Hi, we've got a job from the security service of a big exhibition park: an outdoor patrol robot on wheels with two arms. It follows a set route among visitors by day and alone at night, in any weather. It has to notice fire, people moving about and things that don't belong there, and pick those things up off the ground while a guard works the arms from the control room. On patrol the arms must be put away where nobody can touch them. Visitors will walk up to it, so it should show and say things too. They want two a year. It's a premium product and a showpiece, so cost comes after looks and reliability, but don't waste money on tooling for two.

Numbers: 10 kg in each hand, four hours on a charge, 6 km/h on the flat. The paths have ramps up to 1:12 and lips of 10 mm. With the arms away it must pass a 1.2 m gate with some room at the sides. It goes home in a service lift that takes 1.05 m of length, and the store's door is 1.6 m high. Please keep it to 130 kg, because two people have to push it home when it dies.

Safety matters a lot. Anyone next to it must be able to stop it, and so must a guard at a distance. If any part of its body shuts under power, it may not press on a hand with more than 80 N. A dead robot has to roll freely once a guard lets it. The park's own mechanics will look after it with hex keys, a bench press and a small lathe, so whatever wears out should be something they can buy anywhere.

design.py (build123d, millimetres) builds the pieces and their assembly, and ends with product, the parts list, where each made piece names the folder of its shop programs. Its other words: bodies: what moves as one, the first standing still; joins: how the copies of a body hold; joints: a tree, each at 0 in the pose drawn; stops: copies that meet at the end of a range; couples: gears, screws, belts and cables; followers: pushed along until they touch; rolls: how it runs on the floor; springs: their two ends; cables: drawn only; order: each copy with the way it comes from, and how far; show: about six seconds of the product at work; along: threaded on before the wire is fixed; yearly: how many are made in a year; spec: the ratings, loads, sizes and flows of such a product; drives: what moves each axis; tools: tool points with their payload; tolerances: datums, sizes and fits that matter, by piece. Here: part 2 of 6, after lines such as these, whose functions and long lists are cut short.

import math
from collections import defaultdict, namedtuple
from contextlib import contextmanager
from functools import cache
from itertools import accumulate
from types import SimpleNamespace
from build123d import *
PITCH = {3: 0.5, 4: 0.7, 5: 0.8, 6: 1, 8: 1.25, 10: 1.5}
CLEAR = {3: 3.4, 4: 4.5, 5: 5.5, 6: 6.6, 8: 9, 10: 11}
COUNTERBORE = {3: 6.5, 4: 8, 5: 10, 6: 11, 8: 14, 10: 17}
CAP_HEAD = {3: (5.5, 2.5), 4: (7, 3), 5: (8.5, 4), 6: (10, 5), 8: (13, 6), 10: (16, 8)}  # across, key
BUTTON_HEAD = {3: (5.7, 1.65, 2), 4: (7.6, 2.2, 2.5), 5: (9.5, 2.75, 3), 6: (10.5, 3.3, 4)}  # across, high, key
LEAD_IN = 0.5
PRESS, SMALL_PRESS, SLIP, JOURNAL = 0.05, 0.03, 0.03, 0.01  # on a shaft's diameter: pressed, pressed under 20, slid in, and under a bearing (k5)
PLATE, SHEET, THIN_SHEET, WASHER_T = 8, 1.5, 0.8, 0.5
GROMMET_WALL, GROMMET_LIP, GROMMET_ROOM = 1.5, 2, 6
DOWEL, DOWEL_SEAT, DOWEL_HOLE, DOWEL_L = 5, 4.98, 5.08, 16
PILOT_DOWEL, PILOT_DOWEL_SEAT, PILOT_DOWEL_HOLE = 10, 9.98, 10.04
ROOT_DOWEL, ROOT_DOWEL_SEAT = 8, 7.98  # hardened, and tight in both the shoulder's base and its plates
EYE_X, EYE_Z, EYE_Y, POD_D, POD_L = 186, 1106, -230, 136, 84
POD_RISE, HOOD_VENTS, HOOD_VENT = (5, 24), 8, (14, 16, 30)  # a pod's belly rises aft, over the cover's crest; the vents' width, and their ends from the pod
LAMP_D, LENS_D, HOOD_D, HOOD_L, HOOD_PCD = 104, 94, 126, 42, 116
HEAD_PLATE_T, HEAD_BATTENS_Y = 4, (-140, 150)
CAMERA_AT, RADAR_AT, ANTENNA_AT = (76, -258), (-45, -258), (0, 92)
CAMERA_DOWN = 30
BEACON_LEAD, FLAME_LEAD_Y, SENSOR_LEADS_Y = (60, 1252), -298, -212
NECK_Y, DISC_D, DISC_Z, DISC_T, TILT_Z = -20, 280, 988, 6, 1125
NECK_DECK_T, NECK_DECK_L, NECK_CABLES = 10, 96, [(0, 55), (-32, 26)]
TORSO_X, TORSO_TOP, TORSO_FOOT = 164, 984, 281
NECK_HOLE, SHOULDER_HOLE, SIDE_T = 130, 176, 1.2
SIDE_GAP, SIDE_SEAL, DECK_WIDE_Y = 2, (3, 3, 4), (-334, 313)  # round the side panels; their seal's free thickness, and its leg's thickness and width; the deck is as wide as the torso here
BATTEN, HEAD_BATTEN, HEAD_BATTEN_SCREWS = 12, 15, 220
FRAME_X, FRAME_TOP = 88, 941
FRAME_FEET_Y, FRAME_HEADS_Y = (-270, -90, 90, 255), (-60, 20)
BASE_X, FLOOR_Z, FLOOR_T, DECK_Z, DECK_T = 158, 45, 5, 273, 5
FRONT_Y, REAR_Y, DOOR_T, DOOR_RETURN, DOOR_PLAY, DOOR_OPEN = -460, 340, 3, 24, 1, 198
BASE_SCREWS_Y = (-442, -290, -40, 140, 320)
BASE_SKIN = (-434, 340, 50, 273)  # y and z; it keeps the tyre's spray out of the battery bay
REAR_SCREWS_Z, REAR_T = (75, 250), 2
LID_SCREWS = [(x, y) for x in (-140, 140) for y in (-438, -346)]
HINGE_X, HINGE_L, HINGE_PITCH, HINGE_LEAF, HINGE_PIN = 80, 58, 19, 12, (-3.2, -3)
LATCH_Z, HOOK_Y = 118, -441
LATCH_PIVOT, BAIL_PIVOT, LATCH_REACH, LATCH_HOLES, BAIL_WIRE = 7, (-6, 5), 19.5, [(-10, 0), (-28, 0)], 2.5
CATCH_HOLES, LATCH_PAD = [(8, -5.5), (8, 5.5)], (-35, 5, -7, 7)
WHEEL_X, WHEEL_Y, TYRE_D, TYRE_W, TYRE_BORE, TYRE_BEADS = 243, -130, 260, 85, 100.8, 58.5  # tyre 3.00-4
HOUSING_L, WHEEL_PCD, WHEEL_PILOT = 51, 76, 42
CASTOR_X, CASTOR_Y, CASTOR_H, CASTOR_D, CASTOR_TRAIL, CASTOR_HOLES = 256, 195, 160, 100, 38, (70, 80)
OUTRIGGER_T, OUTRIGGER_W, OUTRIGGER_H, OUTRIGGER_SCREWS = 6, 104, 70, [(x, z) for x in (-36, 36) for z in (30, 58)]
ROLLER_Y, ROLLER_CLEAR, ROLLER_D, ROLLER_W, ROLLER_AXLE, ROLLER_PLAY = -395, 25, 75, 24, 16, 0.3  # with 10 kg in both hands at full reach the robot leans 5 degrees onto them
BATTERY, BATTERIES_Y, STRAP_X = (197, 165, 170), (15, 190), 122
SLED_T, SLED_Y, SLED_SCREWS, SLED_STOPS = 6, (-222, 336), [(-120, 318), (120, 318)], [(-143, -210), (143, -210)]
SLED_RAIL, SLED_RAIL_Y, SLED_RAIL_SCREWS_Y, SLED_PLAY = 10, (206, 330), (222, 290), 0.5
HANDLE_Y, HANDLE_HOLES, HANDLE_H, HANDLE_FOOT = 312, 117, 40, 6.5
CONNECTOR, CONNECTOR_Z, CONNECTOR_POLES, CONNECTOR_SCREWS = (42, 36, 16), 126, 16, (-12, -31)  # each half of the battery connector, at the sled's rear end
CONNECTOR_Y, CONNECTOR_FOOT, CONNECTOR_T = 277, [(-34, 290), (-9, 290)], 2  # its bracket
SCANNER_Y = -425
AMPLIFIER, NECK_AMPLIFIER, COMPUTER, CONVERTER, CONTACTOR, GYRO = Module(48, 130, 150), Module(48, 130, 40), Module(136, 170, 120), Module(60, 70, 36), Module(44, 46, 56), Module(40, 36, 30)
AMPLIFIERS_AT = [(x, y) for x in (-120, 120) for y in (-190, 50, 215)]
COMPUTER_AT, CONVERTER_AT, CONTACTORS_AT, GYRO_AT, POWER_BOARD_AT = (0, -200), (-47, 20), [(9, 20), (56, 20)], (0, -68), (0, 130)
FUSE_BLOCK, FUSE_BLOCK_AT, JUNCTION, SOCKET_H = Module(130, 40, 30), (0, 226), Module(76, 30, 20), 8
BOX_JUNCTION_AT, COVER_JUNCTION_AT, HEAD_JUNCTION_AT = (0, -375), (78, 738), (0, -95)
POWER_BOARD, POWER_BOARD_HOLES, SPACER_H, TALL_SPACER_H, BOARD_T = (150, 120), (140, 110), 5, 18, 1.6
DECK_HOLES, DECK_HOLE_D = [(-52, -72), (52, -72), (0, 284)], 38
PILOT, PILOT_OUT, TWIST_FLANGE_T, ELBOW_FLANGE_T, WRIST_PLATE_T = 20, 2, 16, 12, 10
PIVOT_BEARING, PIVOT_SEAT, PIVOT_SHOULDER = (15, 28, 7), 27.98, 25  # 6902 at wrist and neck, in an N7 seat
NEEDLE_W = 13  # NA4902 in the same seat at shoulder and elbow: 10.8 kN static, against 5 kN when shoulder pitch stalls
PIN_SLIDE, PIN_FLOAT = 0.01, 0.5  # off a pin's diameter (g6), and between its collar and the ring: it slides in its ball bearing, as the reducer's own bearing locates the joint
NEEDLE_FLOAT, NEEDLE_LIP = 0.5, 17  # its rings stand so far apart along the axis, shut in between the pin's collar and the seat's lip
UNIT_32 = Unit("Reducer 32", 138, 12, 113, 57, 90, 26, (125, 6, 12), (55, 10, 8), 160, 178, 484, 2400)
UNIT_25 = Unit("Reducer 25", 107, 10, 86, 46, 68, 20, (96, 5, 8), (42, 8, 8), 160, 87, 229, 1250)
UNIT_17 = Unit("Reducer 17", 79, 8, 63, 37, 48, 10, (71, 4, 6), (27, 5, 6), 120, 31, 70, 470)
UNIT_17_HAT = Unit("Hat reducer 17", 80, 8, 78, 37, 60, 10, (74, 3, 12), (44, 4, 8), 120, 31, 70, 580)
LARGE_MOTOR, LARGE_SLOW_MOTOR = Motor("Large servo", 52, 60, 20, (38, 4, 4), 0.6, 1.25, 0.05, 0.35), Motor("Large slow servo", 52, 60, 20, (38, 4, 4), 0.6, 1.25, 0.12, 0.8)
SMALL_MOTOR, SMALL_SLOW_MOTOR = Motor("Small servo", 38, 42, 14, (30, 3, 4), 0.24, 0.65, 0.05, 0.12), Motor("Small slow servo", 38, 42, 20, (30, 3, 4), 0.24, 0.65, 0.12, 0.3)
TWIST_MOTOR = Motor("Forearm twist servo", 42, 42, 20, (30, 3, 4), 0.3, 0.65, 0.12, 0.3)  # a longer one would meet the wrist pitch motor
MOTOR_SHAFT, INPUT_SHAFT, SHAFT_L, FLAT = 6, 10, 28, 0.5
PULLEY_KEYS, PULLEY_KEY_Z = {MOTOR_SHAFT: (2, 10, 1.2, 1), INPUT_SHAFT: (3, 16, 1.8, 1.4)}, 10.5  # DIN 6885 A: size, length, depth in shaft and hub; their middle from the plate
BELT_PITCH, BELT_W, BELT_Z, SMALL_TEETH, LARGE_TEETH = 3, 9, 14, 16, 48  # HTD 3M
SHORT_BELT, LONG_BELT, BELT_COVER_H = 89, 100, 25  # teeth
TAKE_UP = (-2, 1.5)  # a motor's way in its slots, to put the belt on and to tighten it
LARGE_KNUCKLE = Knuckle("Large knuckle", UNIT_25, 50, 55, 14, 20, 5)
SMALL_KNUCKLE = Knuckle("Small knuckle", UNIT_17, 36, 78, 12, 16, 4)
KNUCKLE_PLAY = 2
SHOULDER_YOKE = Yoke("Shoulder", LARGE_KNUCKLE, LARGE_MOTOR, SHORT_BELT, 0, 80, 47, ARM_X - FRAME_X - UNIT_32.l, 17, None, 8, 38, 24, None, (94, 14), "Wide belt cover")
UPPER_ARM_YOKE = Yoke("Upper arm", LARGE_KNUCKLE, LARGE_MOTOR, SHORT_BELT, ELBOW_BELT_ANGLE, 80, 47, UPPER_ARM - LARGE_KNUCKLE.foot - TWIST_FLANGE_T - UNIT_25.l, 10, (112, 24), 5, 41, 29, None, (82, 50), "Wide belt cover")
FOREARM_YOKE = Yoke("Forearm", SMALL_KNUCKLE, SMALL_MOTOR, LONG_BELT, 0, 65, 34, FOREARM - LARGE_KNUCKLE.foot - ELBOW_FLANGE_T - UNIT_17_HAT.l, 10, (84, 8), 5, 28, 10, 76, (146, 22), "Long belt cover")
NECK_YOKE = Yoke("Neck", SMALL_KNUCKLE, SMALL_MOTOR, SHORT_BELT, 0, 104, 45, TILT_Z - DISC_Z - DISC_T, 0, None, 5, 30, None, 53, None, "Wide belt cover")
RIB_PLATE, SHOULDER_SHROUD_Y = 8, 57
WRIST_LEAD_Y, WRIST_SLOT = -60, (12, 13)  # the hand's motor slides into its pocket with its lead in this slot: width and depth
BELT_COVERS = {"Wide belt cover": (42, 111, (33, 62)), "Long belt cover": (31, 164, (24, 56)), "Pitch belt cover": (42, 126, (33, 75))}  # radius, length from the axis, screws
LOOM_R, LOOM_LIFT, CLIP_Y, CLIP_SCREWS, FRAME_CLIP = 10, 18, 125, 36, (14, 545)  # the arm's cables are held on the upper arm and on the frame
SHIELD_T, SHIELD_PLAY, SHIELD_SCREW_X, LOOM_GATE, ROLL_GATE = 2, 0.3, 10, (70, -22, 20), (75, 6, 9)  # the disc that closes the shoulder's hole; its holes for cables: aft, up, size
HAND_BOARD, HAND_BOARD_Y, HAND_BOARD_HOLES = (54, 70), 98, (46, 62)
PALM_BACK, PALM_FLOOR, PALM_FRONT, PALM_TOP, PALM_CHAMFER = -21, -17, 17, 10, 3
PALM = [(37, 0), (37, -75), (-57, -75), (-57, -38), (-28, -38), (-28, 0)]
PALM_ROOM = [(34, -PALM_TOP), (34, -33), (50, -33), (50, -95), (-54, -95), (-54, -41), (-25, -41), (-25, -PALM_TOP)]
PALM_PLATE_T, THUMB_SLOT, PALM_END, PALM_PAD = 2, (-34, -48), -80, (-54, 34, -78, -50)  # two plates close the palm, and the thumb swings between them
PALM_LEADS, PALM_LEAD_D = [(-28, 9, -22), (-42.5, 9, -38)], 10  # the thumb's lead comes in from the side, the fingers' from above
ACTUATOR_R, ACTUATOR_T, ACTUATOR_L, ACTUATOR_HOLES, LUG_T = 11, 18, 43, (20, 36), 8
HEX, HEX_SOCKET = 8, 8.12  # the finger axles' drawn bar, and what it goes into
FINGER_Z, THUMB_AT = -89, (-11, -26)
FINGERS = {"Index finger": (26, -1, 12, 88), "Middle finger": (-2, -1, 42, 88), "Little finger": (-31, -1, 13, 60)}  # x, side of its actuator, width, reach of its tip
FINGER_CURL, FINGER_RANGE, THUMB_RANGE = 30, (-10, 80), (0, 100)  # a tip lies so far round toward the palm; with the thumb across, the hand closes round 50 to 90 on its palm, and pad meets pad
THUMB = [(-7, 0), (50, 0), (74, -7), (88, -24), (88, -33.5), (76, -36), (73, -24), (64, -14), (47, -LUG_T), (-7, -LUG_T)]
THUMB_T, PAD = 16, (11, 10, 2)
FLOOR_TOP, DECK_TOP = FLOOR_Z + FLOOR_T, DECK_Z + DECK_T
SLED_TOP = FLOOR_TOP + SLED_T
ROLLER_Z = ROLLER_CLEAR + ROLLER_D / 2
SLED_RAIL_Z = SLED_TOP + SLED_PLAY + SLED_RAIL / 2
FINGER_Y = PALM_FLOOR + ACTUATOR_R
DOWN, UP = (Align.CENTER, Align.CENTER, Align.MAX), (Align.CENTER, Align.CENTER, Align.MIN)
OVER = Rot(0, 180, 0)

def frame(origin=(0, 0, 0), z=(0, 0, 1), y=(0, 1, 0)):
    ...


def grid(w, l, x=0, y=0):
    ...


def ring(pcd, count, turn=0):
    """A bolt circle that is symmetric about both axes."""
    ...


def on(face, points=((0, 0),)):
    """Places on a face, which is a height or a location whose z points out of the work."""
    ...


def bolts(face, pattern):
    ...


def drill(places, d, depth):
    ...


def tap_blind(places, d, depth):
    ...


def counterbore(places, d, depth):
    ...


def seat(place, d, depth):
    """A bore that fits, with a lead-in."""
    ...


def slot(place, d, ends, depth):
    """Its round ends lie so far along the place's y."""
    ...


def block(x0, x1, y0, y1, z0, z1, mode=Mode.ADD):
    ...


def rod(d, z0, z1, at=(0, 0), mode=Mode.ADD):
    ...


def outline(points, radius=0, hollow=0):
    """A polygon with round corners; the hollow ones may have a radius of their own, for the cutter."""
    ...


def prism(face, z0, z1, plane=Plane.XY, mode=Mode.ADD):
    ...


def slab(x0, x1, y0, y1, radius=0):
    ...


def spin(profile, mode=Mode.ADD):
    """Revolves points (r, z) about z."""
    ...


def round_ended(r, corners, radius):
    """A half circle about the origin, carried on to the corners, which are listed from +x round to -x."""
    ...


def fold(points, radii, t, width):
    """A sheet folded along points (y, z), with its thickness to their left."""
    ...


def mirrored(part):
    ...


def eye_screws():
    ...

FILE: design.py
def make_lamp_hood():
    r = HOOD_D / 2
    with BuildPart() as hood:
        spin([(LENS_D / 2 + 1, 0), (r + 1, 0), (r + 1, 4), (r, HOOD_L), (r - 3, HOOD_L), (LENS_D / 2 + 1, HOOD_L - 20)])
        drill(on(HOOD_L, ring(HOOD_PCD, 4)), 3.2, HOOD_L)
        drill(on(HOOD_L, ring(HOOD_PCD, 4)), 6.6, HOOD_L - 4)
        with PolarLocations(r - 6, HOOD_VENTS, 180 / HOOD_VENTS):
            block(-12, 12, -HOOD_VENT[0] / 2, HOOD_VENT[0] / 2, *HOOD_VENT[1:], Mode.SUBTRACT)
    return hood.part


def make_headlamp_reflector():
    r = LENS_D / 2
    with BuildPart() as lamp:
        spin([(0, -45), (14, -45), (14, -26), (34, -18), (r, -3), (LAMP_D / 2, -3), (LAMP_D / 2, 0), (r, 0), (r, 26), (r - 2, 26), (38, 4), (26, -10), (8, -18), (8, 8), (5, 13), (0, 13)])
    return lamp.part


def make_headlamp_lens():
    with BuildPart() as lens:
        with BuildSketch(Plane.XZ):
            with BuildLine():
                Polyline((0, 35), (0, 38))
                TangentArc((0, 38), (LENS_D / 2, 29), tangent=(1, 0))
                Polyline((LENS_D / 2, 29), (LENS_D / 2, 26), (LENS_D / 2 - 2, 26))
                TangentArc((0, 35), (LENS_D / 2 - 2, 26), tangent=(1, 0))
            make_face()
        revolve(axis=Axis.Z)
    return lens.part


def make_beacon():
    with BuildPart() as beacon:
        spin([(0, -16), (11, -16), (11, 0), (17, 0), (17, 6), (13, 30), (7, 38), (0, 38)])
    return beacon.part


def tilt_foot_holes():
    return [((NECK_YOKE.w - FOREARM_YOKE.w) / 2 + y, NECK_Y + x) for x, y in foot_holes(SMALL_KNUCKLE)]


def head_batten_screws():
    return [p for y in HEAD_BATTENS_Y for p in grid(HEAD_BATTEN_SCREWS, 0, 0, y)]


HEAD_LEADS = [*grid(2 * EYE_X, 0, 0, EYE_Y + POD_L / 2), (0, NECK_Y + NECK_CABLES[0][1]), (0, SENSOR_LEADS_Y)]


def make_head_plate():
    half = [(95, -295), (105, -245), (258, -245), (258, -130), (175, -100), (85, 0), (85, 100), (155, 130), (155, 170)]
    with BuildPart() as plate:
        prism(outline(half + [(-x, y) for x, y in half[::-1]], 10), 0, HEAD_PLATE_T)
        holes = [*tilt_foot_holes(), *head_batten_screws()]
        holes += [(s * EYE_X + x, EYE_Y + y) for s in (-1, 1) for x, y in eye_screws()]
        drill(on(HEAD_PLATE_T, holes), CLEAR[4], HEAD_PLATE_T)
        drill(on(HEAD_PLATE_T, [p for at in (CAMERA_AT, RADAR_AT, ANTENNA_AT) for p in grid(0, 36, *at)]), CLEAR[3], HEAD_PLATE_T)
        drill(on(HEAD_PLATE_T, HEAD_LEADS), 20, HEAD_PLATE_T)
        drill(on(HEAD_PLATE_T, module_holes(JUNCTION, HEAD_JUNCTION_AT)), 4, HEAD_PLATE_T)
        for window in ((-100, 100, -192, -158), (-70, -25, -125, 30), (-60, 60, 120, 155)):
            prism(slab(*window, 12), 0, HEAD_PLATE_T, mode=Mode.SUBTRACT)
    return plate.part


def sensor_box(w, l, h):
    """A sensor that hangs from two M3 screws."""
    with BuildPart() as box:
        prism(slab(-w / 2, w / 2, -l / 2, l / 2, 4), -h, 0)
        drill(on(0, grid(0, 36)), 3, 8)
    return box.part


def make_camera():
    """It looks down past the brow, through a stepped ring."""
    lens = Pos(0, -22, -21) * Rot(90 + CAMERA_DOWN, 0, 0)
    with BuildPart() as camera:
        add(sensor_box(48, 60, 36))
        with Locations(lens):
            Cylinder(21, 16, align=UP)
            Cylinder(18, 22, align=UP)
        drill([lens * Pos(0, 0, 22)], 26, 4)
    return camera.part


def make_microwave_sensor():
    return sensor_box(64, 60, 36)


def make_satellite_receiver():
    return sensor_box(90, 90, 40)


# ---------------------------------------------------------------- standard parts


def screw(d, length, head, key, depth):
    with BuildPart() as part:
        spin([(0, -length), (d / 2 - 0.6 * PITCH[d], -length), (d / 2, 0.6 * PITCH[d] - length), (d / 2, 0), *head])
        with BuildSketch(Plane.XY.offset(head[-1][1])):
            RegularPolygon(key / 2, 6, major_radius=False)
        extrude(amount=-depth, mode=Mode.SUBTRACT)
    return part.part


def make_cap_screw(d, length):
    across, key = CAP_HEAD[d]
    return screw(d, length, [(across / 2, 0), (across / 2, 0.9 * d), (0.45 * across, d), (0, d)], key, 0.55 * d)


def make_button_screw(d, length):
    across, high, key = BUTTON_HEAD[d]
    return screw(d, length, [(across / 2, 0), (across / 2, 0.15 * high), (0.42 * across, 0.55 * high), (0.25 * across, high), (0, high)], key, 0.6 * high)


def make_tapping_screw(d, length):
    with BuildPart() as part:
        spin([(0, -length), (d / 4, -length), (d / 2, 2 - length), (d / 2, 0), (0.96 * d, 0), (0.96 * d, 0.45 * d), (0.6 * d, 0.75 * d), (0, 0.75 * d)])
    return part.part


def make_set_screw(d, length):
    return screw(d, length, [(0, 0)], d / 2, length / 2)


def sleeve(bore, d, length):
    with BuildPart() as part:
        rod(d, 0, length)
        if bore:
            rod(bore, 0, length, mode=Mode.SUBTRACT)
    return part.part


def make_pivot_bearing_inner():
    return sleeve(PIVOT_BEARING[0], 19, PIVOT_BEARING[2])


def make_pivot_bearing_outer():
    return sleeve(19.2, *PIVOT_BEARING[1:])


def make_needle_bearing_inner():
    return sleeve(PIVOT_BEARING[0], 20, NEEDLE_W)


def make_needle_bearing_outer():
    return sleeve(20.1, PIVOT_BEARING[1], NEEDLE_W)


def make_grommet(hole, t):
    """Its panel reaches from z = 0 down to -t."""
    r, lip = hole / 2, GROMMET_WALL
    return turned([(r - lip, -t - lip), (r + 1, -t - lip), (r + GROMMET_LIP, -t - 0.5), (r + GROMMET_LIP, -t), (r, -t), (r, 0), (r + GROMMET_LIP, 0), (r + GROMMET_LIP, 0.5), (r + 1, lip), (r - lip, lip)])


def make_carriage_washer():
    return sleeve(3.2, 7, WASHER_T)


def make_stop_washer():
    return sleeve(4.3, 9, 0.8)


def make_rib_washer():
    return sleeve(4.3, 12, 1)


def dowel(d, length):
    return turned([(0, 0), (0.4 * d, 0), (d / 2, d / 10), (d / 2, length - d / 10), (0.4 * d, length), (0, length)])


def make_yoke_dowel():
    return dowel(DOWEL, DOWEL_L)


def make_root_dowel():
    return dowel(ROOT_DOWEL, DOWEL_L)


def make_pilot_dowel():
    return dowel(PILOT_DOWEL, ELBOW_FLANGE_T + 2 * PILOT_OUT)


def make_short_pilot_dowel():
    return dowel(PILOT_DOWEL, PALM_TOP)


def make_cover_dowel():
    return sleeve(0, 8, 16)


# ---------------------------------------------------------------- drives of arms and neck


def through_holes(unit):
    """A unit's flange has a plain hole between every two tapped ones."""
    pcd, _, count = unit.flange_bolts
    return ring(pcd, count, 180 / count)


def drum_thread(unit):
    return round(1.4 * unit.drum_bolts[1] + 4)


def make_reducer_flange(unit):
    """The housing: circular spline and outer ring of the crossed roller bearing. Its flange seats on z = 0 and is centred by its pilot."""
    r, inner, top = unit.d / 2, unit.output / 2 + 0.3, unit.l - 2
    with BuildPart() as flange:
        spin([(6.5, -3), (PILOT / 2 - 0.5, -3), (PILOT / 2, -2.5), (PILOT / 2, 0), (unit.flange / 2, 0), (unit.flange / 2, unit.t), (r, unit.t), (r, top - 0.6), (r - 0.6, top), (inner, top), (inner, 16), (6.5, 16)])
        drill(bolts(OVER, unit.flange_bolts), unit.flange_bolts[1], unit.t)
        if unit is not UNIT_17_HAT:
            drill(on(OVER, through_holes(unit)), CLEAR[unit.flange_bolts[1]], unit.t)
    return flange.part


def make_reducer_drum(unit):
    """The output: flexspline and inner ring of the crossed roller bearing."""
    r, bore = unit.output / 2, unit.bore / 2 + 0.01
    with BuildPart() as drum:
        spin([(r, 16.3), (r, unit.l - 0.6), (r - 0.6, unit.l), (bore + LEAD_IN, unit.l), (bore, unit.l - LEAD_IN), (bore, unit.l - 3), (0, unit.l - 3), (0, 23.2), (8.2, 23.2), (8.2, 16.3)])
        drill(bolts(unit.l, unit.drum_bolts), unit.drum_bolts[1], drum_thread(unit))
    return drum.part


def flat_on(d, z0, z1):
    block(-d, d, d / 2 - FLAT, d, z0, z1, Mode.SUBTRACT)


def key_seat(d, z):
    """The floor of a shaft's keyway, which lies opposite its flat."""
    return frame((0, PULLEY_KEYS[d][2] - d / 2, z), (0, -1, 0), (0, 0, 1))


def keyway_in(d, z):
    w, length, *_ = PULLEY_KEYS[d]
    slot(key_seat(d, z) * OVER, w, ((w - length) / 2, (length - w) / 2), d)


def pulley_key(d):
    w, length, *_ = PULLEY_KEYS[d]
    with BuildPart() as key:
        with BuildSketch():
            SlotOverall(length - 0.1, w, rotation=90)
        extrude(amount=w)
    return key.part


def make_motor_key():
    return pulley_key(MOTOR_SHAFT)


def make_reducer_key():
    return pulley_key(INPUT_SHAFT)


def make_reducer_input(belt):
    """The wave generator's shaft: a stub with a keyway and a flat for a pulley, or a D-shaped bore for the motor's shaft."""
    with BuildPart() as shaft:
        rod(12.6, -2, 23)
        rod(16, 16.2, 23)
        if belt:
            rod(INPUT_SHAFT, -SHAFT_L, -2)
            chamfer(shaft.faces().sort_by(Axis.Z)[0].edges(), LEAD_IN - 0.1)
            flat_on(INPUT_SHAFT, -SHAFT_L, -PLATE)
            keyway_in(INPUT_SHAFT, -PLATE - PULLEY_KEY_Z)
        else:
            rod(MOTOR_SHAFT + 0.03, -2, 21, mode=Mode.SUBTRACT)
            block(-3, 3, MOTOR_SHAFT / 2 - FLAT + 0.02, 4, -2, 21)
            spin([(0, -2), (MOTOR_SHAFT / 2 + 1, -2), (0, MOTOR_SHAFT / 2 - 1)], Mode.SUBTRACT)
    return shaft.part


def make_servo_case(motor):
    """Brushless motor, spring brake and encoder in one can. Its face is z = 0."""
    r, l, pilot = motor.d / 2, motor.l, motor.pilot / 2 - 0.03
    with BuildPart() as case:
        spin([(3.2, 2), (pilot - LEAD_IN, 2), (pilot, 2 - LEAD_IN), (pilot, 0), (r, 0), (r, -0.6 * l), (r - 0.6, -0.6 * l), (r - 0.6, -0.85 * l), (r - 2, -0.85 * l), (r - 2, -l), (0, -l), (0, -20.2), (6.2, -20.2), (6.2, -5.8), (3.2, -5.8)])
        drill(bolts(0, motor.bolts), motor.bolts[1], 9)
    return case.part


def make_servo_shaft(belt):
    with BuildPart() as shaft:
        rod(MOTOR_SHAFT, -20, SHAFT_L)
        chamfer(shaft.faces().sort_by(Axis.Z)[-1].edges(), LEAD_IN - 0.1)
        rod(12, -20, -6)
        flat_on(MOTOR_SHAFT, 5, SHAFT_L)
        if belt:
            keyway_in(MOTOR_SHAFT, PLATE + PULLEY_KEY_Z)
    return shaft.part


def pitch_r(teeth):
    return teeth * BELT_PITCH / (2 * math.pi)


def belt_span(teeth):
    """The distance between the pulleys' axes for a belt of so many teeth."""
    big, small, span = pitch_r(LARGE_TEETH), pitch_r(SMALL_TEETH), 100
    for _ in range(8):
        lean = math.asin((big - small) / span)
        span = (teeth * BELT_PITCH - big * (math.pi + 2 * lean) - small * (math.pi - 2 * lean)) / (2 * math.cos(lean))
    return span


def pulley(teeth, bore, hub, flanged):
    """Origin on the plate's outer face; the hub is toward the plate. A key carries the torque, and the set screw on +y only keeps it from sliding."""
    r, z0, z1, (key, _, _, depth) = pitch_r(teeth) - 0.38, BELT_Z - 5, BELT_Z + 5, PULLEY_KEYS[bore]
    with BuildPart() as wheel:
        with BuildSketch(Plane.XY.offset(z0)):
            Circle(r)
            with PolarLocations(r - 0.35, teeth):
                Circle(0.95, mode=Mode.SUBTRACT)
        extrude(amount=z1 - z0)
        rod(hub, 1, z0)
        if flanged:
            rod(2 * r + 5, z0 - 1, z0)
            rod(2 * r + 5, z1, z1 + 1)
        rod(bore, 0, z1 + 1, mode=Mode.SUBTRACT)
        block(-key / 2 - 0.01, key / 2 + 0.01, 0, -bore / 2 - depth, 0, z1 + 1, Mode.SUBTRACT)
        drill([frame((0, hub / 2, 4.5), (0, 1, 0), (0, 0, 1))], 3, hub / 2)
    return wheel.part


def make_motor_pulley():
    return pulley(SMALL_TEETH, MOTOR_SHAFT, 14, True)


def make_reducer_pulley():
    return pulley(LARGE_TEETH, INPUT_SHAFT, 18, False)


def belt(teeth):
    """Round the reducer's pulley at the origin and the motor's on +y; the teeth are left off."""
    span, big, small = belt_span(teeth), pitch_r(LARGE_TEETH), pitch_r(SMALL_TEETH)
    s = (big - small) / span
    c = math.sqrt(1 - s * s)
    with BuildPart() as loop:
        for lift, mode in ((0.8, Mode.ADD), (-0.38, Mode.SUBTRACT)):
            a, b = big + lift, small + lift
            with BuildSketch():
                with BuildLine():
                    ThreePointArc((-a * c, a * s), (0, -a), (a * c, a * s))
                    Line((a * c, a * s), (b * c, span + b * s))
                    ThreePointArc((b * c, span + b * s), (0, span + b), (-b * c, span + b * s))
                    Line((-b * c, span + b * s), (-a * c, a * s))
                make_face()
            extrude(amount=BELT_W / 2, both=True, mode=mode)
    return loop.part


def make_short_belt():
    return belt(SHORT_BELT)


def make_long_belt():
    return belt(LONG_BELT)


# ---------------------------------------------------------------- arm links
# A yoke's own frame: origin on the drive plate's inner face, z along the axis into the yoke, y toward its base.


def floor_of(knuckle):
    return knuckle.unit.l + knuckle.floor


def foot_face(knuckle):
    return frame((0, -knuckle.foot, (floor_of(knuckle) + knuckle.gap) / 2), (0, -1, 0), (0, 0, 1))


def foot_holes(knuckle):
    """They lie in line with four plain holes in the flange of the next unit: a key, or the screw itself, passes through these."""
    return [(x, y) for x, y in through_holes(knuckle.unit) if abs(x) > abs(y)]


def knuckle_top(knuckle):
    return floor_of(knuckle) + knuckle.gap - KNUCKLE_PLAY


def knuckle_of(knuckle):
    """The barrel that turns in a yoke, round the unit's body: the drum is bolted into its pocket, the next link onto its foot."""
    unit, r, floor, top = knuckle.unit, knuckle.r, floor_of(knuckle), knuckle_top(knuckle)
    with BuildPart() as barrel:
        prism(round_ended(r, [(r, knuckle.foot), (-r, knuckle.foot)], 2).rotate(Axis.Z, 180), unit.t + KNUCKLE_PLAY, top)
        rod(unit.d + 2, 0, unit.l, mode=Mode.SUBTRACT)
        rod(unit.d + 2, floor, top, mode=Mode.SUBTRACT)
        seat(Pos(0, 0, floor), unit.bore, knuckle.floor)
        drill(bolts(floor, unit.drum_bolts), CLEAR[unit.drum_bolts[1]], knuckle.floor)
        tap_blind(on(foot_face(knuckle), foot_holes(knuckle)), knuckle.thread, 14)
        if knuckle is LARGE_KNUCKLE:
            drill([foot_face(knuckle)], PILOT_DOWEL_HOLE, 3)
        else:
            drill([foot_face(knuckle)], SMALL_MOTOR.d + 3, SMALL_MOTOR.l + 0.5)  # room for the hand's motor
            slot(Pos(0, 0, top), WRIST_SLOT[0], (-knuckle.foot, WRIST_LEAD_Y), WRIST_SLOT[1])
    return barrel.part


def make_large_knuckle():
    return knuckle_of(LARGE_KNUCKLE)


def make_small_knuckle():
    return knuckle_of(SMALL_KNUCKLE)


def pressed(bore):
    return bore + (PRESS if bore >= 20 else SMALL_PRESS)


def pilot_tip(bore, z, way=1):
    """From the axis at z: a tip that slides into a drum's bore, and a taper up to the press fit in a hole of the same size."""
    r, step = (bore - SLIP) / 2, z + way * PILOT_OUT
    return [(0, z), (r - LEAD_IN, z), (r, z + way * LEAD_IN), (r, step), (pressed(bore) / 2, step + way)]


def pin_profile(knuckle, gap):
    """Pressed through a knuckle's floor, whose outer face is z = 0; its tip centres the drum, its far end carries the bearing."""
    needle = knuckle is LARGE_KNUCKLE
    bore, shaft, end = knuckle.unit.bore, (PIVOT_BEARING[0] + (JOURNAL if needle else -PIN_SLIDE)) / 2, gap + PIVOT_BEARING[2] - NEEDLE_FLOAT * needle
    r, ring = (11, end - NEEDLE_W) if needle else (8.7, gap - PIN_FLOAT)
    collar = [(r, 0), (r, ring), (shaft, ring)]
    return [*pilot_tip(bore, -knuckle.floor - PILOT_OUT), (pressed(bore) / 2, 0), *collar, (shaft, end - LEAD_IN), (shaft - LEAD_IN, end), (0, end)]


def turned(profile):
    with BuildPart() as part:
        spin(profile)
    return part.part


PIVOT_PIN, WRIST_PIN = pin_profile(LARGE_KNUCKLE, LARGE_KNUCKLE.gap), pin_profile(SMALL_KNUCKLE, SMALL_KNUCKLE.gap)
NECK_PIN = pin_profile(SMALL_KNUCKLE, NECK_YOKE.w - floor_of(SMALL_KNUCKLE))
PILOT_PIN = [(0, 0), (PILOT_DOWEL / 2 - LEAD_IN, 0), (PILOT_DOWEL / 2, LEAD_IN), (PILOT_DOWEL / 2, PILOT_OUT), (UNIT_25.bore / 2 - LEAD_IN, PILOT_OUT), (pressed(UNIT_25.bore) / 2, PILOT_OUT + 1), *pilot_tip(UNIT_25.bore, TWIST_FLANGE_T + 2 * PILOT_OUT, -1)[::-1]]
SHORT_PILOT_PIN = [*pilot_tip(UNIT_32.bore, 0), (pressed(UNIT_32.bore) / 2, 12 - LEAD_IN), (pressed(UNIT_32.bore) / 2 - LEAD_IN, 12), (0, 12)]


def make_pivot_pin():
    return turned(PIVOT_PIN)


def make_wrist_pin():
    return turned(WRIST_PIN)


def make_neck_pin():
    return turned(NECK_PIN)


def make_pilot_pin():
    return turned(PILOT_PIN)


def make_short_pilot_pin():
    return turned(SHORT_PILOT_PIN)


def adapter(unit, t, bore):
    """Between a large knuckle's foot (z = 0) and the drum of a twist joint."""
    r, half = LARGE_KNUCKLE.r + 1, unit.output / 2 + 2
    with BuildPart() as plate:
        prism(slab(-r, r, -half, half, half - 20), 0, t)
        seat(Pos(0, 0, t), bore, t)
        counterbore(bolts(OVER, unit.drum_bolts), unit.drum_bolts[1], t)
        drill(on(t, foot_holes(LARGE_KNUCKLE)), CLEAR[LARGE_KNUCKLE.thread], t)
    return plate.part


def make_twist_flange():
    return adapter(UNIT_25, TWIST_FLANGE_T, UNIT_25.bore)


def make_elbow_flange():
    return adapter(UNIT_17_HAT, ELBOW_FLANGE_T, PILOT_DOWEL_SEAT)


def edge_faces(w, t):
    return [frame((s * w / 2, 0, t / 2), (s, 0, 0), (0, 1, 0)) for s in (-1, 1)]


def motor_seat(motor, t):
    """The unit's flange seats on z = 0 and the motor on z = t; one bore centres both."""
    seat(OVER, PILOT, t)
    counterbore(bolts(OVER, motor.bolts), motor.bolts[1], t)


def direct_drive_holes(unit, motor, t):
    motor_seat(motor, t)
    counterbore(bolts(t, unit.flange_bolts), unit.flange_bolts[1], t)


def make_shoulder_base():
    """It lies between the yoke's plates. Each plate's root carries 150 N m at the rated load, which the friction under its two M8 holds (205 N m),
    and 600 N m at a stall: the dowels then take the rest with 8 kN each, 160 MPa in shear and 130 MPa on the holes' walls."""
    yoke = SHOULDER_YOKE
    with BuildPart() as base:
        prism(slab(-yoke.w / 2, yoke.w / 2, -yoke.r, yoke.r), 0, yoke.base)
        seat(Pos(0, 0, yoke.base), UNIT_32.bore, yoke.base)
        counterbore(bolts(yoke.base, UNIT_32.drum_bolts), UNIT_32.drum_bolts[1], yoke.base)
        for face in edge_faces(yoke.w, yoke.base):
            tap_blind(on(face, grid(0, 2 * yoke.spread)), yoke.thread, 20)
            drill(on(face, grid(0, 2 * yoke.dowels)), ROOT_DOWEL_SEAT, DOWEL_L - PLATE + 2)
        tap_blind(shield_screws(-1) + shield_screws(1), 3, 7)
    return base.part


def shield_screws(side, lift=0):
    return [frame((side * SHIELD_SCREW_X, s * (SHOULDER_YOKE.r + lift), SHOULDER_YOKE.base / 2), (0, s, 0), (0, 0, 1)) for s in (-1, 1)]


SHIELD_Z = TORSO_X - SIDE_T - GROMMET_WALL - 1 - FRAME_X - UNIT_32.l  # from the shoulder base's seat


def shoulder_shield(side):
    """Half of a disc that turns with the shoulder, inside the edge trim of the side panel's hole. Its x points aft, and the cables are sealed into the rear half."""
    yoke, r, z0 = SHOULDER_YOKE, SHOULDER_HOLE / 2 - GROMMET_WALL - SHIELD_PLAY, SHIELD_Z
    with BuildPart() as shield:
        spin([(0, z0), (r, z0), (r, z0 + 6), (r - SHIELD_T, z0 + 6), (r - SHIELD_T, z0 + SHIELD_T), (0, z0 + SHIELD_T)])
        block(0, -side * r, -r, r, 0, 30, Mode.SUBTRACT)
        block(-yoke.w / 2 - PLATE - SHIELD_PLAY, yoke.w / 2 + PLATE + SHIELD_PLAY, -yoke.r, yoke.r, 0, 30, Mode.SUBTRACT)
        for s in (-1, 1):
            block(0, side * 2 * SHIELD_SCREW_X, s * yoke.r, s * (yoke.r + SHIELD_T), 3, z0)
        drill(shield_screws(side, SHIELD_T), CLEAR[3], SHIELD_T)
        for aft, up, d in (LOOM_GATE, ROLL_GATE):
            drill(on(z0 + SHIELD_T, [(aft, up)]), d, SHIELD_T)
    return shield.part


def make_front_shoulder_shield():
    return shoulder_shield(-1)


def make_left_shoulder_shield():
    return shoulder_shield(1)


def make_right_shoulder_shield():
    return mirrored(make_left_shoulder_shield())


def cap_holes(yoke, spread):
    return grid(yoke.w + PLATE, 2 * spread)


def yoke_cap(yoke, unit, motor):
    """It covers the ends of the yoke's plates, so that bending pulls along its screws; the dowels take the twist."""
    half, radius = yoke.cap[0] / 2, yoke.cap[1]
    with BuildPart() as base:
        prism(slab(-half, half, -half, half, radius), 0, yoke.base)
        direct_drive_holes(unit, motor, yoke.base)
        drill(on(yoke.base, cap_holes(yoke, yoke.spread)), CLEAR[yoke.thread], yoke.base)
        drill(on(yoke.base, cap_holes(yoke, yoke.dowels)), DOWEL_SEAT, yoke.base)
    return base.part


def make_upper_arm_base():
    return yoke_cap(UPPER_ARM_YOKE, UNIT_25, LARGE_SLOW_MOTOR)


def make_forearm_base():
    return yoke_cap(FOREARM_YOKE, UNIT_17_HAT, TWIST_MOTOR)


def wrist_unit_holes():
    return [p for p in through_holes(UNIT_17) if p not in foot_holes(SMALL_KNUCKLE)]


def make_wrist_plate():
    with BuildPart() as plate:
        rod(UNIT_17.flange + 3, 0, WRIST_PLATE_T)
        motor_seat(SMALL_SLOW_MOTOR, WRIST_PLATE_T)
        drill(on(WRIST_PLATE_T, foot_holes(SMALL_KNUCKLE)), CLEAR[4], WRIST_PLATE_T)
        drill(on(WRIST_PLATE_T, wrist_unit_holes()), 4, WRIST_PLATE_T)
    return plate.part


def rib_spread(yoke):
    return 44 if yoke.r > 40 else 24


def yoke_rib(yoke):
    with BuildPart() as rib:
        prism(slab(-yoke.w / 2, yoke.w / 2, -yoke.r, yoke.r), 0, RIB_PLATE)
        for face in edge_faces(yoke.w, RIB_PLATE):
            tap_blind(on(face, grid(0, rib_spread(yoke))), 4, 10)
    return rib.part


def make_forearm_rib():
    return yoke_rib(FOREARM_YOKE)


def make_neck_rib():
    return yoke_rib(NECK_YOKE)


def shroud_span(yoke):
    return yoke.rib + RIB_PLATE / 2 + 0.3 if yoke.rib else SHOULDER_SHROUD_Y, yoke.reach - yoke.base - 0.3


def shrouded(yoke):
    return yoke is not UPPER_ARM_YOKE


def shroud_screws(yoke):
    return grid(24, 0, 0, shroud_span(yoke)[0] + 14)


def shroud_t(yoke):
    """The neck's is too deep for the brake, and is printed."""
    return 3 if yoke is NECK_YOKE else SHEET


def shroud_path(yoke):
    r, depth = yoke.r - 0.5, yoke.w - 1
    return [(-r, depth), (-r, 0), (r, 0), (r, depth)], [shroud_t(yoke)] * 2, shroud_t(yoke)


def shroud(yoke):
    """The dark faces of a yoke: a channel round its motor. Its web lies on the idler plate."""
    y0, y1 = shroud_span(yoke)
    with BuildPart() as channel:
        fold(*shroud_path(yoke), y1 - y0)
        drill(on(shroud_t(yoke), [((y0 + y1) / 2 - y, x) for x, y in shroud_screws(yoke)]), CLEAR[3], shroud_t(yoke))
        if yoke.lead:
            drill(on(SHEET, [((y0 + y1) / 2 - yoke.lead[0], 0)]), yoke.lead[1] + GROMMET_ROOM, SHEET)
    return channel.part


def make_shoulder_shroud():
    return shroud(SHOULDER_YOKE)


def make_forearm_shroud():
    return shroud(FOREARM_YOKE)


def make_neck_shroud():
    return shroud(NECK_YOKE)


def cover_screws(name):
    x, y = BELT_COVERS[name][2]
    return grid(2 * x, 0, 0, y)


def motor_slots(motor):
    """For its pilot and its screws: place and width."""
    return [((0, 0), motor.pilot + 1), *[(p, CLEAR[motor.bolts[1]]) for p in ring(motor.bolts[0], motor.bolts[2])]]


def belt_drive_holes(line, unit, motor, teeth):
    """line lies on the unit's axis, and its y points at the motor."""
    drill([line], PILOT, PLATE)
    drill(bolts(line, unit.flange_bolts), CLEAR[unit.flange_bolts[1]], PLATE)
    for at, d in motor_slots(motor):
        slot(line * Pos(0, belt_span(teeth)) * Pos(*at), d, TAKE_UP, PLATE)


def plate_end(yoke):
    return yoke.reach - yoke.base if yoke.cap else yoke.reach

def yoke_plate(yoke, drive):
    """The drive plate carries the unit's flange and the motor, and serves either side turned over. The idler plate opposite carries the bearing, against a shoulder."""
    r, end, top, bottom = yoke.r, plate_end(yoke), Pos(0, 0, PLATE / 2), -PLATE / 2
    belt_line, unit = top * Rot(0, 0, yoke.turn), yoke.knuckle.unit
    with BuildPart() as plate:
        prism(round_ended(r, [(r, end), (-r, end)], 1), bottom, -bottom)
        if drive and yoke.turn:
            reach = BELT_COVERS[yoke.cover][1]
            prism(round_ended(r, [(r, reach + 2), (-r, reach + 2)], 24).rotate(Axis.Z, yoke.turn), bottom, -bottom)
            fillet([e for e in plate.edges().filter_by(Axis.Z) if abs(e.center().X + r) < 0.01 and 60 < e.center().Y < end - 5], 8)
        if drive:
            rod(math.ceil(unit.flange / 2 + 0.5) * 2, bottom, -bottom)
            belt_drive_holes(belt_line, unit, yoke.motor, yoke.belt)
        else:
            drill([top], NEEDLE_LIP if yoke.knuckle is LARGE_KNUCKLE else PIVOT_SHOULDER, PLATE)
            seat(Pos(0, 0, bottom) * OVER, PIVOT_SEAT, PIVOT_BEARING[2])
        if yoke.lead and not drive:
            drill(on(top, [(0, yoke.lead[0])]), yoke.lead[1], PLATE)
        if drive or yoke in (FOREARM_YOKE, NECK_YOKE):
            drill(on(belt_line, cover_screws(yoke.cover)), 3, PLATE)
        if yoke.rib:
            drill(on(top, grid(rib_spread(yoke), 0, 0, yoke.rib)), CLEAR[4], PLATE)
        if shrouded(yoke) and not drive:
            drill(on(top, shroud_screws(yoke)), 3, PLATE)
        if yoke is FOREARM_YOKE and not drive:
            drill(on(top, grid(*HAND_BOARD_HOLES, 0, HAND_BOARD_Y)), 3, PLATE)
        if yoke is UPPER_ARM_YOKE and not drive:
            drill(on(top, grid(CLIP_SCREWS, 0, 0, CLIP_Y)), 3, PLATE)
        if yoke is SHOULDER_YOKE:
            drill(on(top, grid(2 * yoke.dowels, 0, 0, end - yoke.base / 2)), ROOT_DOWEL_SEAT, PLATE)
            drill(on(top, grid(2 * yoke.spread, 0, 0, end - yoke.base / 2)), CLEAR[yoke.thread], PLATE)
        else:
            edge = frame((0, end, 0), (0, 1, 0), (0, 0, 1))
            tap_blind(on(edge, grid(2 * yoke.spread, 0)), yoke.thread, 12)
            if yoke.dowels:
                drill(on(edge, grid(2 * yoke.dowels, 0)), DOWEL_HOLE, DOWEL_L - yoke.base + 3)
    return plate.part


def make_shoulder_drive_plate():
    return yoke_plate(SHOULDER_YOKE, True)


def make_shoulder_idler_plate():
    return yoke_plate(SHOULDER_YOKE, False)


def make_upper_arm_drive_plate():
    return yoke_plate(UPPER_ARM_YOKE, True)


def make_upper_arm_idler_plate():
    return yoke_plate(UPPER_ARM_YOKE, False)


def make_forearm_drive_plate():
    return yoke_plate(FOREARM_YOKE, True)


def make_forearm_idler_plate():
    return yoke_plate(FOREARM_YOKE, False)


def make_neck_drive_plate():
    return yoke_plate(NECK_YOKE, True)


def make_neck_idler_plate():
    return yoke_plate(NECK_YOKE, False)


def belt_cover(name):
    r, length, (x, y) = BELT_COVERS[name]
    plan = lambda wall: round_ended(r - wall, [(r - wall, length - wall), (wall - r, length - wall)], 14 - wall)
    with BuildPart() as room:
        prism(plan(2), -1, BELT_COVER_H - 2)
        fillet(room.faces().sort_by(Axis.Z)[-1].edges(), 8)
    with BuildPart() as cover:
        prism(plan(0), 0, BELT_COVER_H)
        fillet(cover.faces().sort_by(Axis.Z)[-1].edges(), 10)
        add(room.part, mode=Mode.SUBTRACT)
        for at in grid(2 * x, 0, 0, y):
            rod(10, 0, BELT_COVER_H - 2.5, at)
        drill(on(BELT_COVER_H, grid(2 * x, 0, 0, y)), CLEAR[3], BELT_COVER_H)
        drill(on(BELT_COVER_H, grid(2 * x, 0, 0, y)), 6.6, BELT_COVER_H - 3)
        if name == "Long belt cover":
            for end in (-r, length):  # the hand's leads pass
                block(-8, 8, end - 6, end + 6, 0, 15, Mode.SUBTRACT)
    return cover.part


def make_wide_belt_cover():
    return belt_cover("Wide belt cover")


def make_long_belt_cover():
    return belt_cover("Long belt cover")


def make_pitch_belt_cover():
    return belt_cover("Pitch belt cover")


def make_loom_clip():
    """A bridge over the arm's cables; it stands on z = 0 and they run along y."""
    arch = lambda r: Pos(0, LOOM_LIFT) * round_ended(r, [(r, LOOM_LIFT), (-r, LOOM_LIFT)], 0).rotate(Axis.Z, 180)
    with BuildPart() as clip:
        prism(arch(LOOM_R + 3), -5, 5, Plane.XZ)
        prism(slab(-CLIP_SCREWS / 2 - 5, CLIP_SCREWS / 2 + 5, -5, 5, 3), 0, 3)
        prism(arch(LOOM_R), -5, 5, Plane.XZ, Mode.SUBTRACT)
        drill(on(3, grid(CLIP_SCREWS, 0)), CLEAR[3], 3)
    return clip.part


NECK_DECK_SCREWS = [(s * (FRAME_X - PLATE / 2), y - NECK_Y) for s in (-1, 1) for y in FRAME_HEADS_Y]


def make_neck_disc():
    with BuildPart() as disc:
        rod(DISC_D, 0, DISC_T)
        drill(on(DISC_T), PILOT_DOWEL_SEAT, DISC_T)
        drill(bolts(DISC_T, UNIT_17.drum_bolts), CLEAR[5], DISC_T)
        drill(on(DISC_T, grid(NECK_YOKE.w + PLATE, 2 * NECK_YOKE.spread)), CLEAR[5], DISC_T)
        drill(on(DISC_T, NECK_CABLES), 14, DISC_T)
        drill(on(DISC_T, NECK_DECK_SCREWS), 9, DISC_T)  # the key passes
    return disc.part


def make_neck_deck():
    with BuildPart() as deck:
        prism(slab(-FRAME_X, FRAME_X, -NECK_DECK_L / 2, NECK_DECK_L / 2, 6), 0, NECK_DECK_T)
        direct_drive_holes(UNIT_17, SMALL_SLOW_MOTOR, NECK_DECK_T)
        drill(on(NECK_DECK_T, NECK_DECK_SCREWS), CLEAR[4], NECK_DECK_T)
    return deck.part


# ---------------------------------------------------------------- hand


def actuator_places():
    """Each digit's actuator, in the hand's frame."""
    places = {name: frame((x + side * (LUG_T + ACTUATOR_T + 1) / 2, FINGER_Y, FINGER_Z), (1, 0, 0), (0, 0, 1)) for name, (x, side, _, _) in FINGERS.items()}
    return {**places, "Thumb": frame((THUMB_AT[0], FINGER_Y, THUMB_AT[1]), (0, 0, 1), (1, 0, 0))}


def actuator_screws(place):
    spots = [(place * Pos(0, y, 0)).position for y in ACTUATOR_HOLES]
    return [frame((p.X, PALM_BACK, p.Z), (0, -1, 0), (0, 0, 1)) for p in spots]


def palm_lead_holes():
    return [frame(at, out) for at, out in zip(PALM_LEADS, ((-1, 0, 0), (0, 0, 1)))]


def make_left_palm():
    with BuildPart() as palm:
        prism(outline(PALM, 4.5, 6.5), -PALM_FRONT, -PALM_BACK, Plane.XZ)
        prism(outline(PALM_ROOM, 4.2, 1), -PALM_FRONT, -PALM_FLOOR, Plane.XZ, Mode.SUBTRACT)
        x = PALM[0][0]
        prism(outline([(x - PALM_CHAMFER, PALM_BACK), (x, PALM_BACK), (x, PALM_BACK + PALM_CHAMFER)]), PALM[1][1], 0, mode=Mode.SUBTRACT)
        seat(Location(), PILOT_DOWEL_SEAT, PALM_TOP)
        drill(bolts(0, UNIT_17.drum_bolts), CLEAR[5], PALM_TOP)
        drill(palm_lead_holes(), PALM_LEAD_D, 6)
        for place in actuator_places().values():
            drill(actuator_screws(place), CLEAR[3], PALM_FLOOR - PALM_BACK)
    return palm.part


def make_right_palm():
    return mirrored(make_left_palm())


def palm_screws(*digits):
    """Into the actuators' faces: (x, z) in the hand's frame."""
    places = actuator_places()
    return [(p.X, p.Z) for name in digits for y in ACTUATOR_HOLES[:1 + (name == "Thumb")] for p in [(places[name] * Pos(0, y)).position]]


def palm_cover(corners, holes, d=CLEAR[3]):
    with BuildPart() as plate:
        prism(outline(corners, 4.5, 1), -PALM_PLATE_T / 2, PALM_PLATE_T / 2)
        drill(on(PALM_PLATE_T / 2, holes), d, PALM_PLATE_T)
    return plate.part


def make_palm_plate():
    """It lies on the palm's rim and on three spacers, and takes what the fingers press against it."""
    (outer, _), (inner, step), wall = PALM[0], PALM[3], PALM_ROOM[-1][0]
    return palm_cover([(outer, THUMB_SLOT[1]), (outer, PALM_END), (inner, PALM_END), (inner, step), (wall, step), (wall, THUMB_SLOT[1])], palm_screws(*FINGERS))


def make_heel_plate():
    return palm_cover([(x, z) for (x, _), ends in ((PALM[0], (0, THUMB_SLOT[0])), (PALM[-1], (THUMB_SLOT[0], 0))) for z in ends], palm_screws("Thumb"))


def make_palm_pad():
    x0, x1, z0, z1 = PALM_PAD
    return palm_cover([(x0, z0), (x1, z0), (x1, z1), (x0, z1)], palm_screws(*FINGERS), COUNTERBORE[3])


def make_palm_spacer():
    return sleeve(3.2, 6, PALM_FRONT - FINGER_Y - ACTUATOR_R)


def hexagon(z0, z1, across, plane=Plane.XY, mode=Mode.ADD):
    prism(outline([(across / math.sqrt(3) * math.cos(k * math.pi / 3), across / math.sqrt(3) * math.sin(k * math.pi / 3)) for k in range(6)]), z0, z1, plane, mode)


def make_finger_actuator_case():
    with BuildPart() as case:
        prism(round_ended(ACTUATOR_R, [(ACTUATOR_R, ACTUATOR_L), (-ACTUATOR_R, ACTUATOR_L)], 2), -ACTUATOR_T / 2, ACTUATOR_T / 2)
        rod(12.2, -ACTUATOR_T, ACTUATOR_T, mode=Mode.SUBTRACT)
        drill([frame((ACTUATOR_R, y, 0), (1, 0, 0)) for y in ACTUATOR_HOLES], 3, 2 * ACTUATOR_R)
    return case.part


def make_finger_actuator_output():
    with BuildPart() as hub:
        rod(12, -ACTUATOR_T / 2 - 0.5, ACTUATOR_T / 2 + 0.5)
        hexagon(-ACTUATOR_T, ACTUATOR_T, HEX_SOCKET, mode=Mode.SUBTRACT)
    return hub.part


AXLE_L = ACTUATOR_T + LUG_T + 0.5


def make_finger_axle():
    with BuildPart() as axle:
        hexagon(0, AXLE_L, HEX)
    return axle.part


def finger_tip(length):
    """The finger hangs along -y and closes toward +x. The land for its pad lies on a ray from its axis: this is the land's outer end, with y along the ray and x out of the land."""
    return Rot(0, 0, FINGER_CURL) * Pos(-PAD[2], -length)


def finger_side(length):
    """Three phalanges that step in, bowed so that the tip hooks round what it holds."""
    tip = lambda x, y: tuple((finger_tip(length) * Pos(x, y)).position)[:2]
    a, b = -0.42 * length, -0.68 * length
    return [(-9, 9), (-9, -6), (-13, -13), (-13, a + 3), (-9.5, a - 3), (-4, b), (3, b - 4), tip(-22, 3), tip(-12, -1), tip(0, -1), tip(0, 13), tip(-7, 18), (5, a - 4), (4, -16), (9, -6), (9, 9)]


def finger(name):
    _, _, width, length = FINGERS[name]
    with BuildPart() as digit:
        prism(outline(finger_side(length), 1.5, 6.5), -width / 2, width / 2)
        for s in (-1, 1):
            block(-20, 20, -14, 20, s * LUG_T / 2, s * width, Mode.SUBTRACT)
        hexagon(-LUG_T, LUG_T, HEX_SOCKET, mode=Mode.SUBTRACT)
        drill([frame((0, 9, 0), (0, 1, 0), (0, 0, 1))], 3, 9)
    return digit.part


def make_index_finger():
    return finger("Index finger")


def make_middle_finger():
    return finger("Middle finger")


def make_little_finger():
    return finger("Little finger")


def make_thumb():
    with BuildPart() as thumb:
        prism(outline(THUMB, 1, 6.5), -THUMB_T / 2, THUMB_T / 2)
        hexagon(-1, LUG_T + 1, HEX_SOCKET, Plane.XZ, Mode.SUBTRACT)
        drill([frame((0, -LUG_T / 2, THUMB_T / 2))], 3, THUMB_T)
    return thumb.part


def make_finger_pad():
    with BuildPart() as pad:
        prism(slab(-PAD[0] / 2, PAD[0] / 2, -PAD[1] / 2, PAD[1] / 2, 2), 0, PAD[2])
    return pad.part


def circuit_board(size, holes):
    with BuildPart() as board:
        prism(slab(-size[0] / 2, size[0] / 2, -size[1] / 2, size[1] / 2), 0, BOARD_T)
        drill(on(BOARD_T, grid(*holes)), 3.2, BOARD_T)
    return board.part


def make_hand_board():
    return circuit_board(HAND_BOARD, HAND_BOARD_HOLES)


def make_power_board():
    return circuit_board(POWER_BOARD, POWER_BOARD_HOLES)


def make_board_spacer():
    return sleeve(3.2, 6, SPACER_H)


def make_tall_spacer():
    return sleeve(3.2, 6, TALL_SPACER_H)


# ---------------------------------------------------------------- base
# Plates that stand along the robot are drawn with the robot's y as x and its z as y, about their mid-plane.

SIDE_PLATE_X = BASE_X - PLATE / 2
BOX_Y, LATCH_Y = FRONT_Y + DOOR_T + 2, HOOK_Y + LATCH_REACH


def plate_edge(y, z, way):
    return frame((y, z, 0), (*way, 0), (0, 0, 1))


def make_base_side():
    top = Pos(0, 0, PLATE / 2)
    with BuildPart() as side:
        prism(slab(BOX_Y, REAR_Y, FLOOR_TOP, DECK_Z), -PLATE / 2, PLATE / 2)
        prism(outline([(-420, 249), (-420, 140), (-368, 140), (-368, 78), (-186, 78), (-186, 249)], 12), -PLATE, PLATE, mode=Mode.SUBTRACT)
        for window in ((-166, -90, 194, 249), (-72, 130, 78, 249), (262, 316, 90, 236), (150, 242, 78, 148)):
            prism(slab(*window, 12), -PLATE, PLATE, mode=Mode.SUBTRACT)
        axle = top * Pos(WHEEL_Y, TYRE_D / 2)
        drill([axle], WHEEL_PILOT + 0.3, PLATE)
        drill(on(axle, ring(WHEEL_PCD, 4)), CLEAR[6], PLATE)
        drill(on(top, [(CASTOR_Y + x, CASTOR_H + z) for x, z in OUTRIGGER_SCREWS]), 6, PLATE)
        drill(on(top, [(ROLLER_Y, ROLLER_Z)]), CLEAR[6], PLATE)
        drill(on(top, [(y, SLED_RAIL_Z) for y in SLED_RAIL_SCREWS_Y]), CLEAR[4], PLATE)
        drill(on(top, [(LATCH_Y - x, LATCH_Z) for x, _ in LATCH_HOLES]), 3, PLATE)
        tap_blind([plate_edge(y, z, (0, s)) for y in BASE_SCREWS_Y for z, s in ((FLOOR_TOP, -1), (DECK_Z, 1))], 4, 12)
        tap_blind([plate_edge(REAR_Y, z, (1, 0)) for z in REAR_SCREWS_Z], 4, 12)
    return side.part


def make_base_skin():
    with BuildPart() as skin:
        prism(slab(*BASE_SKIN, 4), -THIN_SHEET / 2, THIN_SHEET / 2)
        drill(on(THIN_SHEET, [(WHEEL_Y, TYRE_D / 2)]), 2 * AXLE_HOUSING[1][0] + 2, 2 * THIN_SHEET)
        prism(slab(CASTOR_Y - OUTRIGGER_W / 2 - 1, CASTOR_Y + OUTRIGGER_W / 2 + 1, CASTOR_H + 4, CASTOR_H + OUTRIGGER_H + 1, 1), -1, 1, mode=Mode.SUBTRACT)
        prism(slab(LATCH_Y - LATCH_PAD[1] - 0.5, LATCH_Y - LATCH_PAD[0] + 0.5, LATCH_Z + LATCH_PAD[2] - 0.5, LATCH_Z + LATCH_PAD[3] + 0.5, 2), -1, 1, mode=Mode.SUBTRACT)
        drill(on(THIN_SHEET, [(ROLLER_Y, ROLLER_Z), *[(y, SLED_RAIL_Z) for y in SLED_RAIL_SCREWS_Y]]), 12, 2 * THIN_SHEET)
    return skin.part


def base_screw_holes():
    return [(s * SIDE_PLATE_X, y) for s in (-1, 1) for y in BASE_SCREWS_Y]


def make_floor_plate():
    with BuildPart() as floor:
        prism(slab(-BASE_X, BASE_X, BOX_Y, REAR_Y), 0, FLOOR_T)
        drill(on(FLOOR_T, base_screw_holes()), CLEAR[4], FLOOR_T)
        drill(on(FLOOR_T, SLED_SCREWS), 5, FLOOR_T)
        drill(on(FLOOR_T, grid(84, 0, 0, SCANNER_Y)), 4, FLOOR_T)
        for x, y in grid(2 * (BASE_X - PLATE - ROLLER_SEAT / 2), 0, 0, ROLLER_Y):
            prism(slab(x - ROLLER_SEAT / 2 - 1, x + ROLLER_SEAT / 2 + 1, y - ROLLER_D / 2 - 1, y + ROLLER_D / 2 + 1, 3), 0, FLOOR_T, mode=Mode.SUBTRACT)
        for window in ((-118, 118, -336, -75), *[(-118, 118, y - 72, y + 72) for y in BATTERIES_Y]):
            prism(slab(*window, 20), 0, FLOOR_T, mode=Mode.SUBTRACT)
    return floor.part


def make_battery_sled():
    """With the rear plate off, the battery connector parted and two screws out, both batteries slide out on it. Its long tongue stays under the rails, until two screw heads meet their ends."""
    half = BASE_X - PLATE - 1
    with BuildPart() as sled:
        prism(slab(-half, half, *SLED_Y, 8), 0, SLED_T)
        drill(on(SLED_T, [p for y in BATTERIES_Y for p in grid(2 * STRAP_X, 0, 0, y)]), 5, SLED_T)
        drill(on(SLED_T, SLED_SCREWS), CLEAR[5], SLED_T)
        drill(on(SLED_T, SLED_STOPS + CONNECTOR_FOOT), 4, SLED_T)
        drill(on(SLED_T, grid(HANDLE_HOLES, 0, 0, HANDLE_Y)), 6, SLED_T)
        for window in ((-100, 100, SLED_Y[0] + 18, -84), *[(-90, 90, y - 72, y + 72) for y in BATTERIES_Y]):
            prism(slab(*window, 20), 0, SLED_T, mode=Mode.SUBTRACT)
    return sled.part


def make_sled_rail():
    """It holds the sled down; its x is the robot's y."""
    half = SLED_RAIL / 2
    with BuildPart() as rail:
        block(*SLED_RAIL_Y, -half, half, -half, half)
        drill(on(half, [(y, 0) for y in SLED_RAIL_SCREWS_Y]), 4, SLED_RAIL)
    return rail.part


def make_sled_handle():
    half = HANDLE_HOLES / 2
    with BuildPart() as handle:
        prism(outline([(-half - 9, 0), (half + 9, 0), (half + 9, HANDLE_H - 14), (half - 5, HANDLE_H), (5 - half, HANDLE_H), (-half - 9, HANDLE_H - 14)]), -12, 12, Plane.XZ)
        prism(slab(10 - half, half - 10, -10, HANDLE_H - 10, 8), -12, 12, Plane.XZ, Mode.SUBTRACT)
        drill(on(HANDLE_H, grid(HANDLE_HOLES, 0)), CLEAR[6], HANDLE_H)
        drill(on(HANDLE_H, grid(HANDLE_HOLES, 0)), COUNTERBORE[6], HANDLE_H - HANDLE_FOOT)
    return handle.part


CONNECTOR_X = sum(CONNECTOR_SCREWS) / 2
CONNECTOR_PATH = [(CONNECTOR_Y, CONNECTOR_Z + CONNECTOR[1] / 2), (CONNECTOR_Y, SLED_TOP), (CONNECTOR_Y + 21, SLED_TOP)], [CONNECTOR_T], CONNECTOR_T
CONNECTOR_FACE = frame((0, CONNECTOR_Y + CONNECTOR_T, CONNECTOR_Z), (0, 1, 0), (0, 0, -1))


def make_connector_bracket():
    with BuildPart() as bracket:
        fold(*CONNECTOR_PATH, CONNECTOR[0])
        drill(on(SLED_TOP + CONNECTOR_T, [(x - CONNECTOR_X, y) for x, y in CONNECTOR_FOOT]), CLEAR[4], CONNECTOR_T)
        drill(on(CONNECTOR_FACE, [(x - CONNECTOR_X, 0) for x in CONNECTOR_SCREWS]), 3, CONNECTOR_T)
    return bracket.part


def make_battery_socket():
    """The half that stays on the sled. The halves meet at x = 0."""
    l, w, t = CONNECTOR
    with BuildPart() as socket:
        prism(slab(-l, 0, -w / 2, w / 2, 2), 0, t)
        block(-8, 0, 2 - w / 2, w / 2 - 2, 2, t - 2, Mode.SUBTRACT)
        drill(on(t, [(x, 0) for x in CONNECTOR_SCREWS]), CLEAR[3], t)
    return socket.part


def make_battery_plug():
    l, w, t = CONNECTOR
    with BuildPart() as plug:
        prism(slab(0, l, -w / 2, w / 2, 2), 0, t)
        block(-8, 0, 2 - w / 2, w / 2 - 2, 2, t - 2)
    return plug.part


def make_splash_sheet():
    with BuildPart() as sheet:
        prism(slab(-130, 130, -348, 274, 20), 0, THIN_SHEET)
    return sheet.part


def module_holes(module, at):
    return grid(0, module.l + 14, *at)


DECK_MODULES = [*[("Servo amplifier", AMPLIFIER, AMPLIFIERS_AT[k]) for k in (0, 1, 3, 4)], ("Neck amplifier", NECK_AMPLIFIER, AMPLIFIERS_AT[2]), ("Wheel amplifier", AMPLIFIER, AMPLIFIERS_AT[5]), ("Computer", COMPUTER, COMPUTER_AT), ("Converter", CONVERTER, CONVERTER_AT), *[("Contactor", CONTACTOR, at) for at in CONTACTORS_AT], ("Gyro", GYRO, GYRO_AT), ("Fuse block", FUSE_BLOCK, FUSE_BLOCK_AT)]


def make_deck():
    with BuildPart() as deck:
        half = [(BASE_X, FRONT_Y), (BASE_X, DECK_WIDE_Y[0] - 6), *[(TORSO_X, y) for y in DECK_WIDE_Y], (BASE_X, DECK_WIDE_Y[1] + 6), (BASE_X, REAR_Y)]
        prism(outline(half + [(-x, y) for x, y in half[::-1]]), 0, DECK_T)
        drill(on(DECK_T, base_screw_holes() + [(s * (FRAME_X - PLATE / 2), y) for s in (-1, 1) for y in FRAME_FEET_Y]), CLEAR[4], DECK_T)
        drill(on(DECK_T, LID_SCREWS + module_holes(JUNCTION, BOX_JUNCTION_AT) + [p for _, module, at in DECK_MODULES for p in module_holes(module, at)]), 4, DECK_T)
        drill(on(DECK_T, grid(*POWER_BOARD_HOLES, *POWER_BOARD_AT)), 3, DECK_T)
        drill(on(DECK_T, [p for s in (-1, 1) for p in grid(2 * HINGE_PITCH, 0, s * HINGE_X, FRONT_Y + 12)]), CLEAR[3], DECK_T)
        drill(on(DECK_T, DECK_HOLES), DECK_HOLE_D, DECK_T)
        for window in [(x - m.w / 2 + 9, x + m.w / 2 - 9, y - m.l / 2 + 9, y + m.l / 2 - 9) for _, m, (x, y) in DECK_MODULES if m.l > 100]:  # each is closed by the case on it
            prism(slab(*window, 10), 0, DECK_T, mode=Mode.SUBTRACT)
    return deck.part
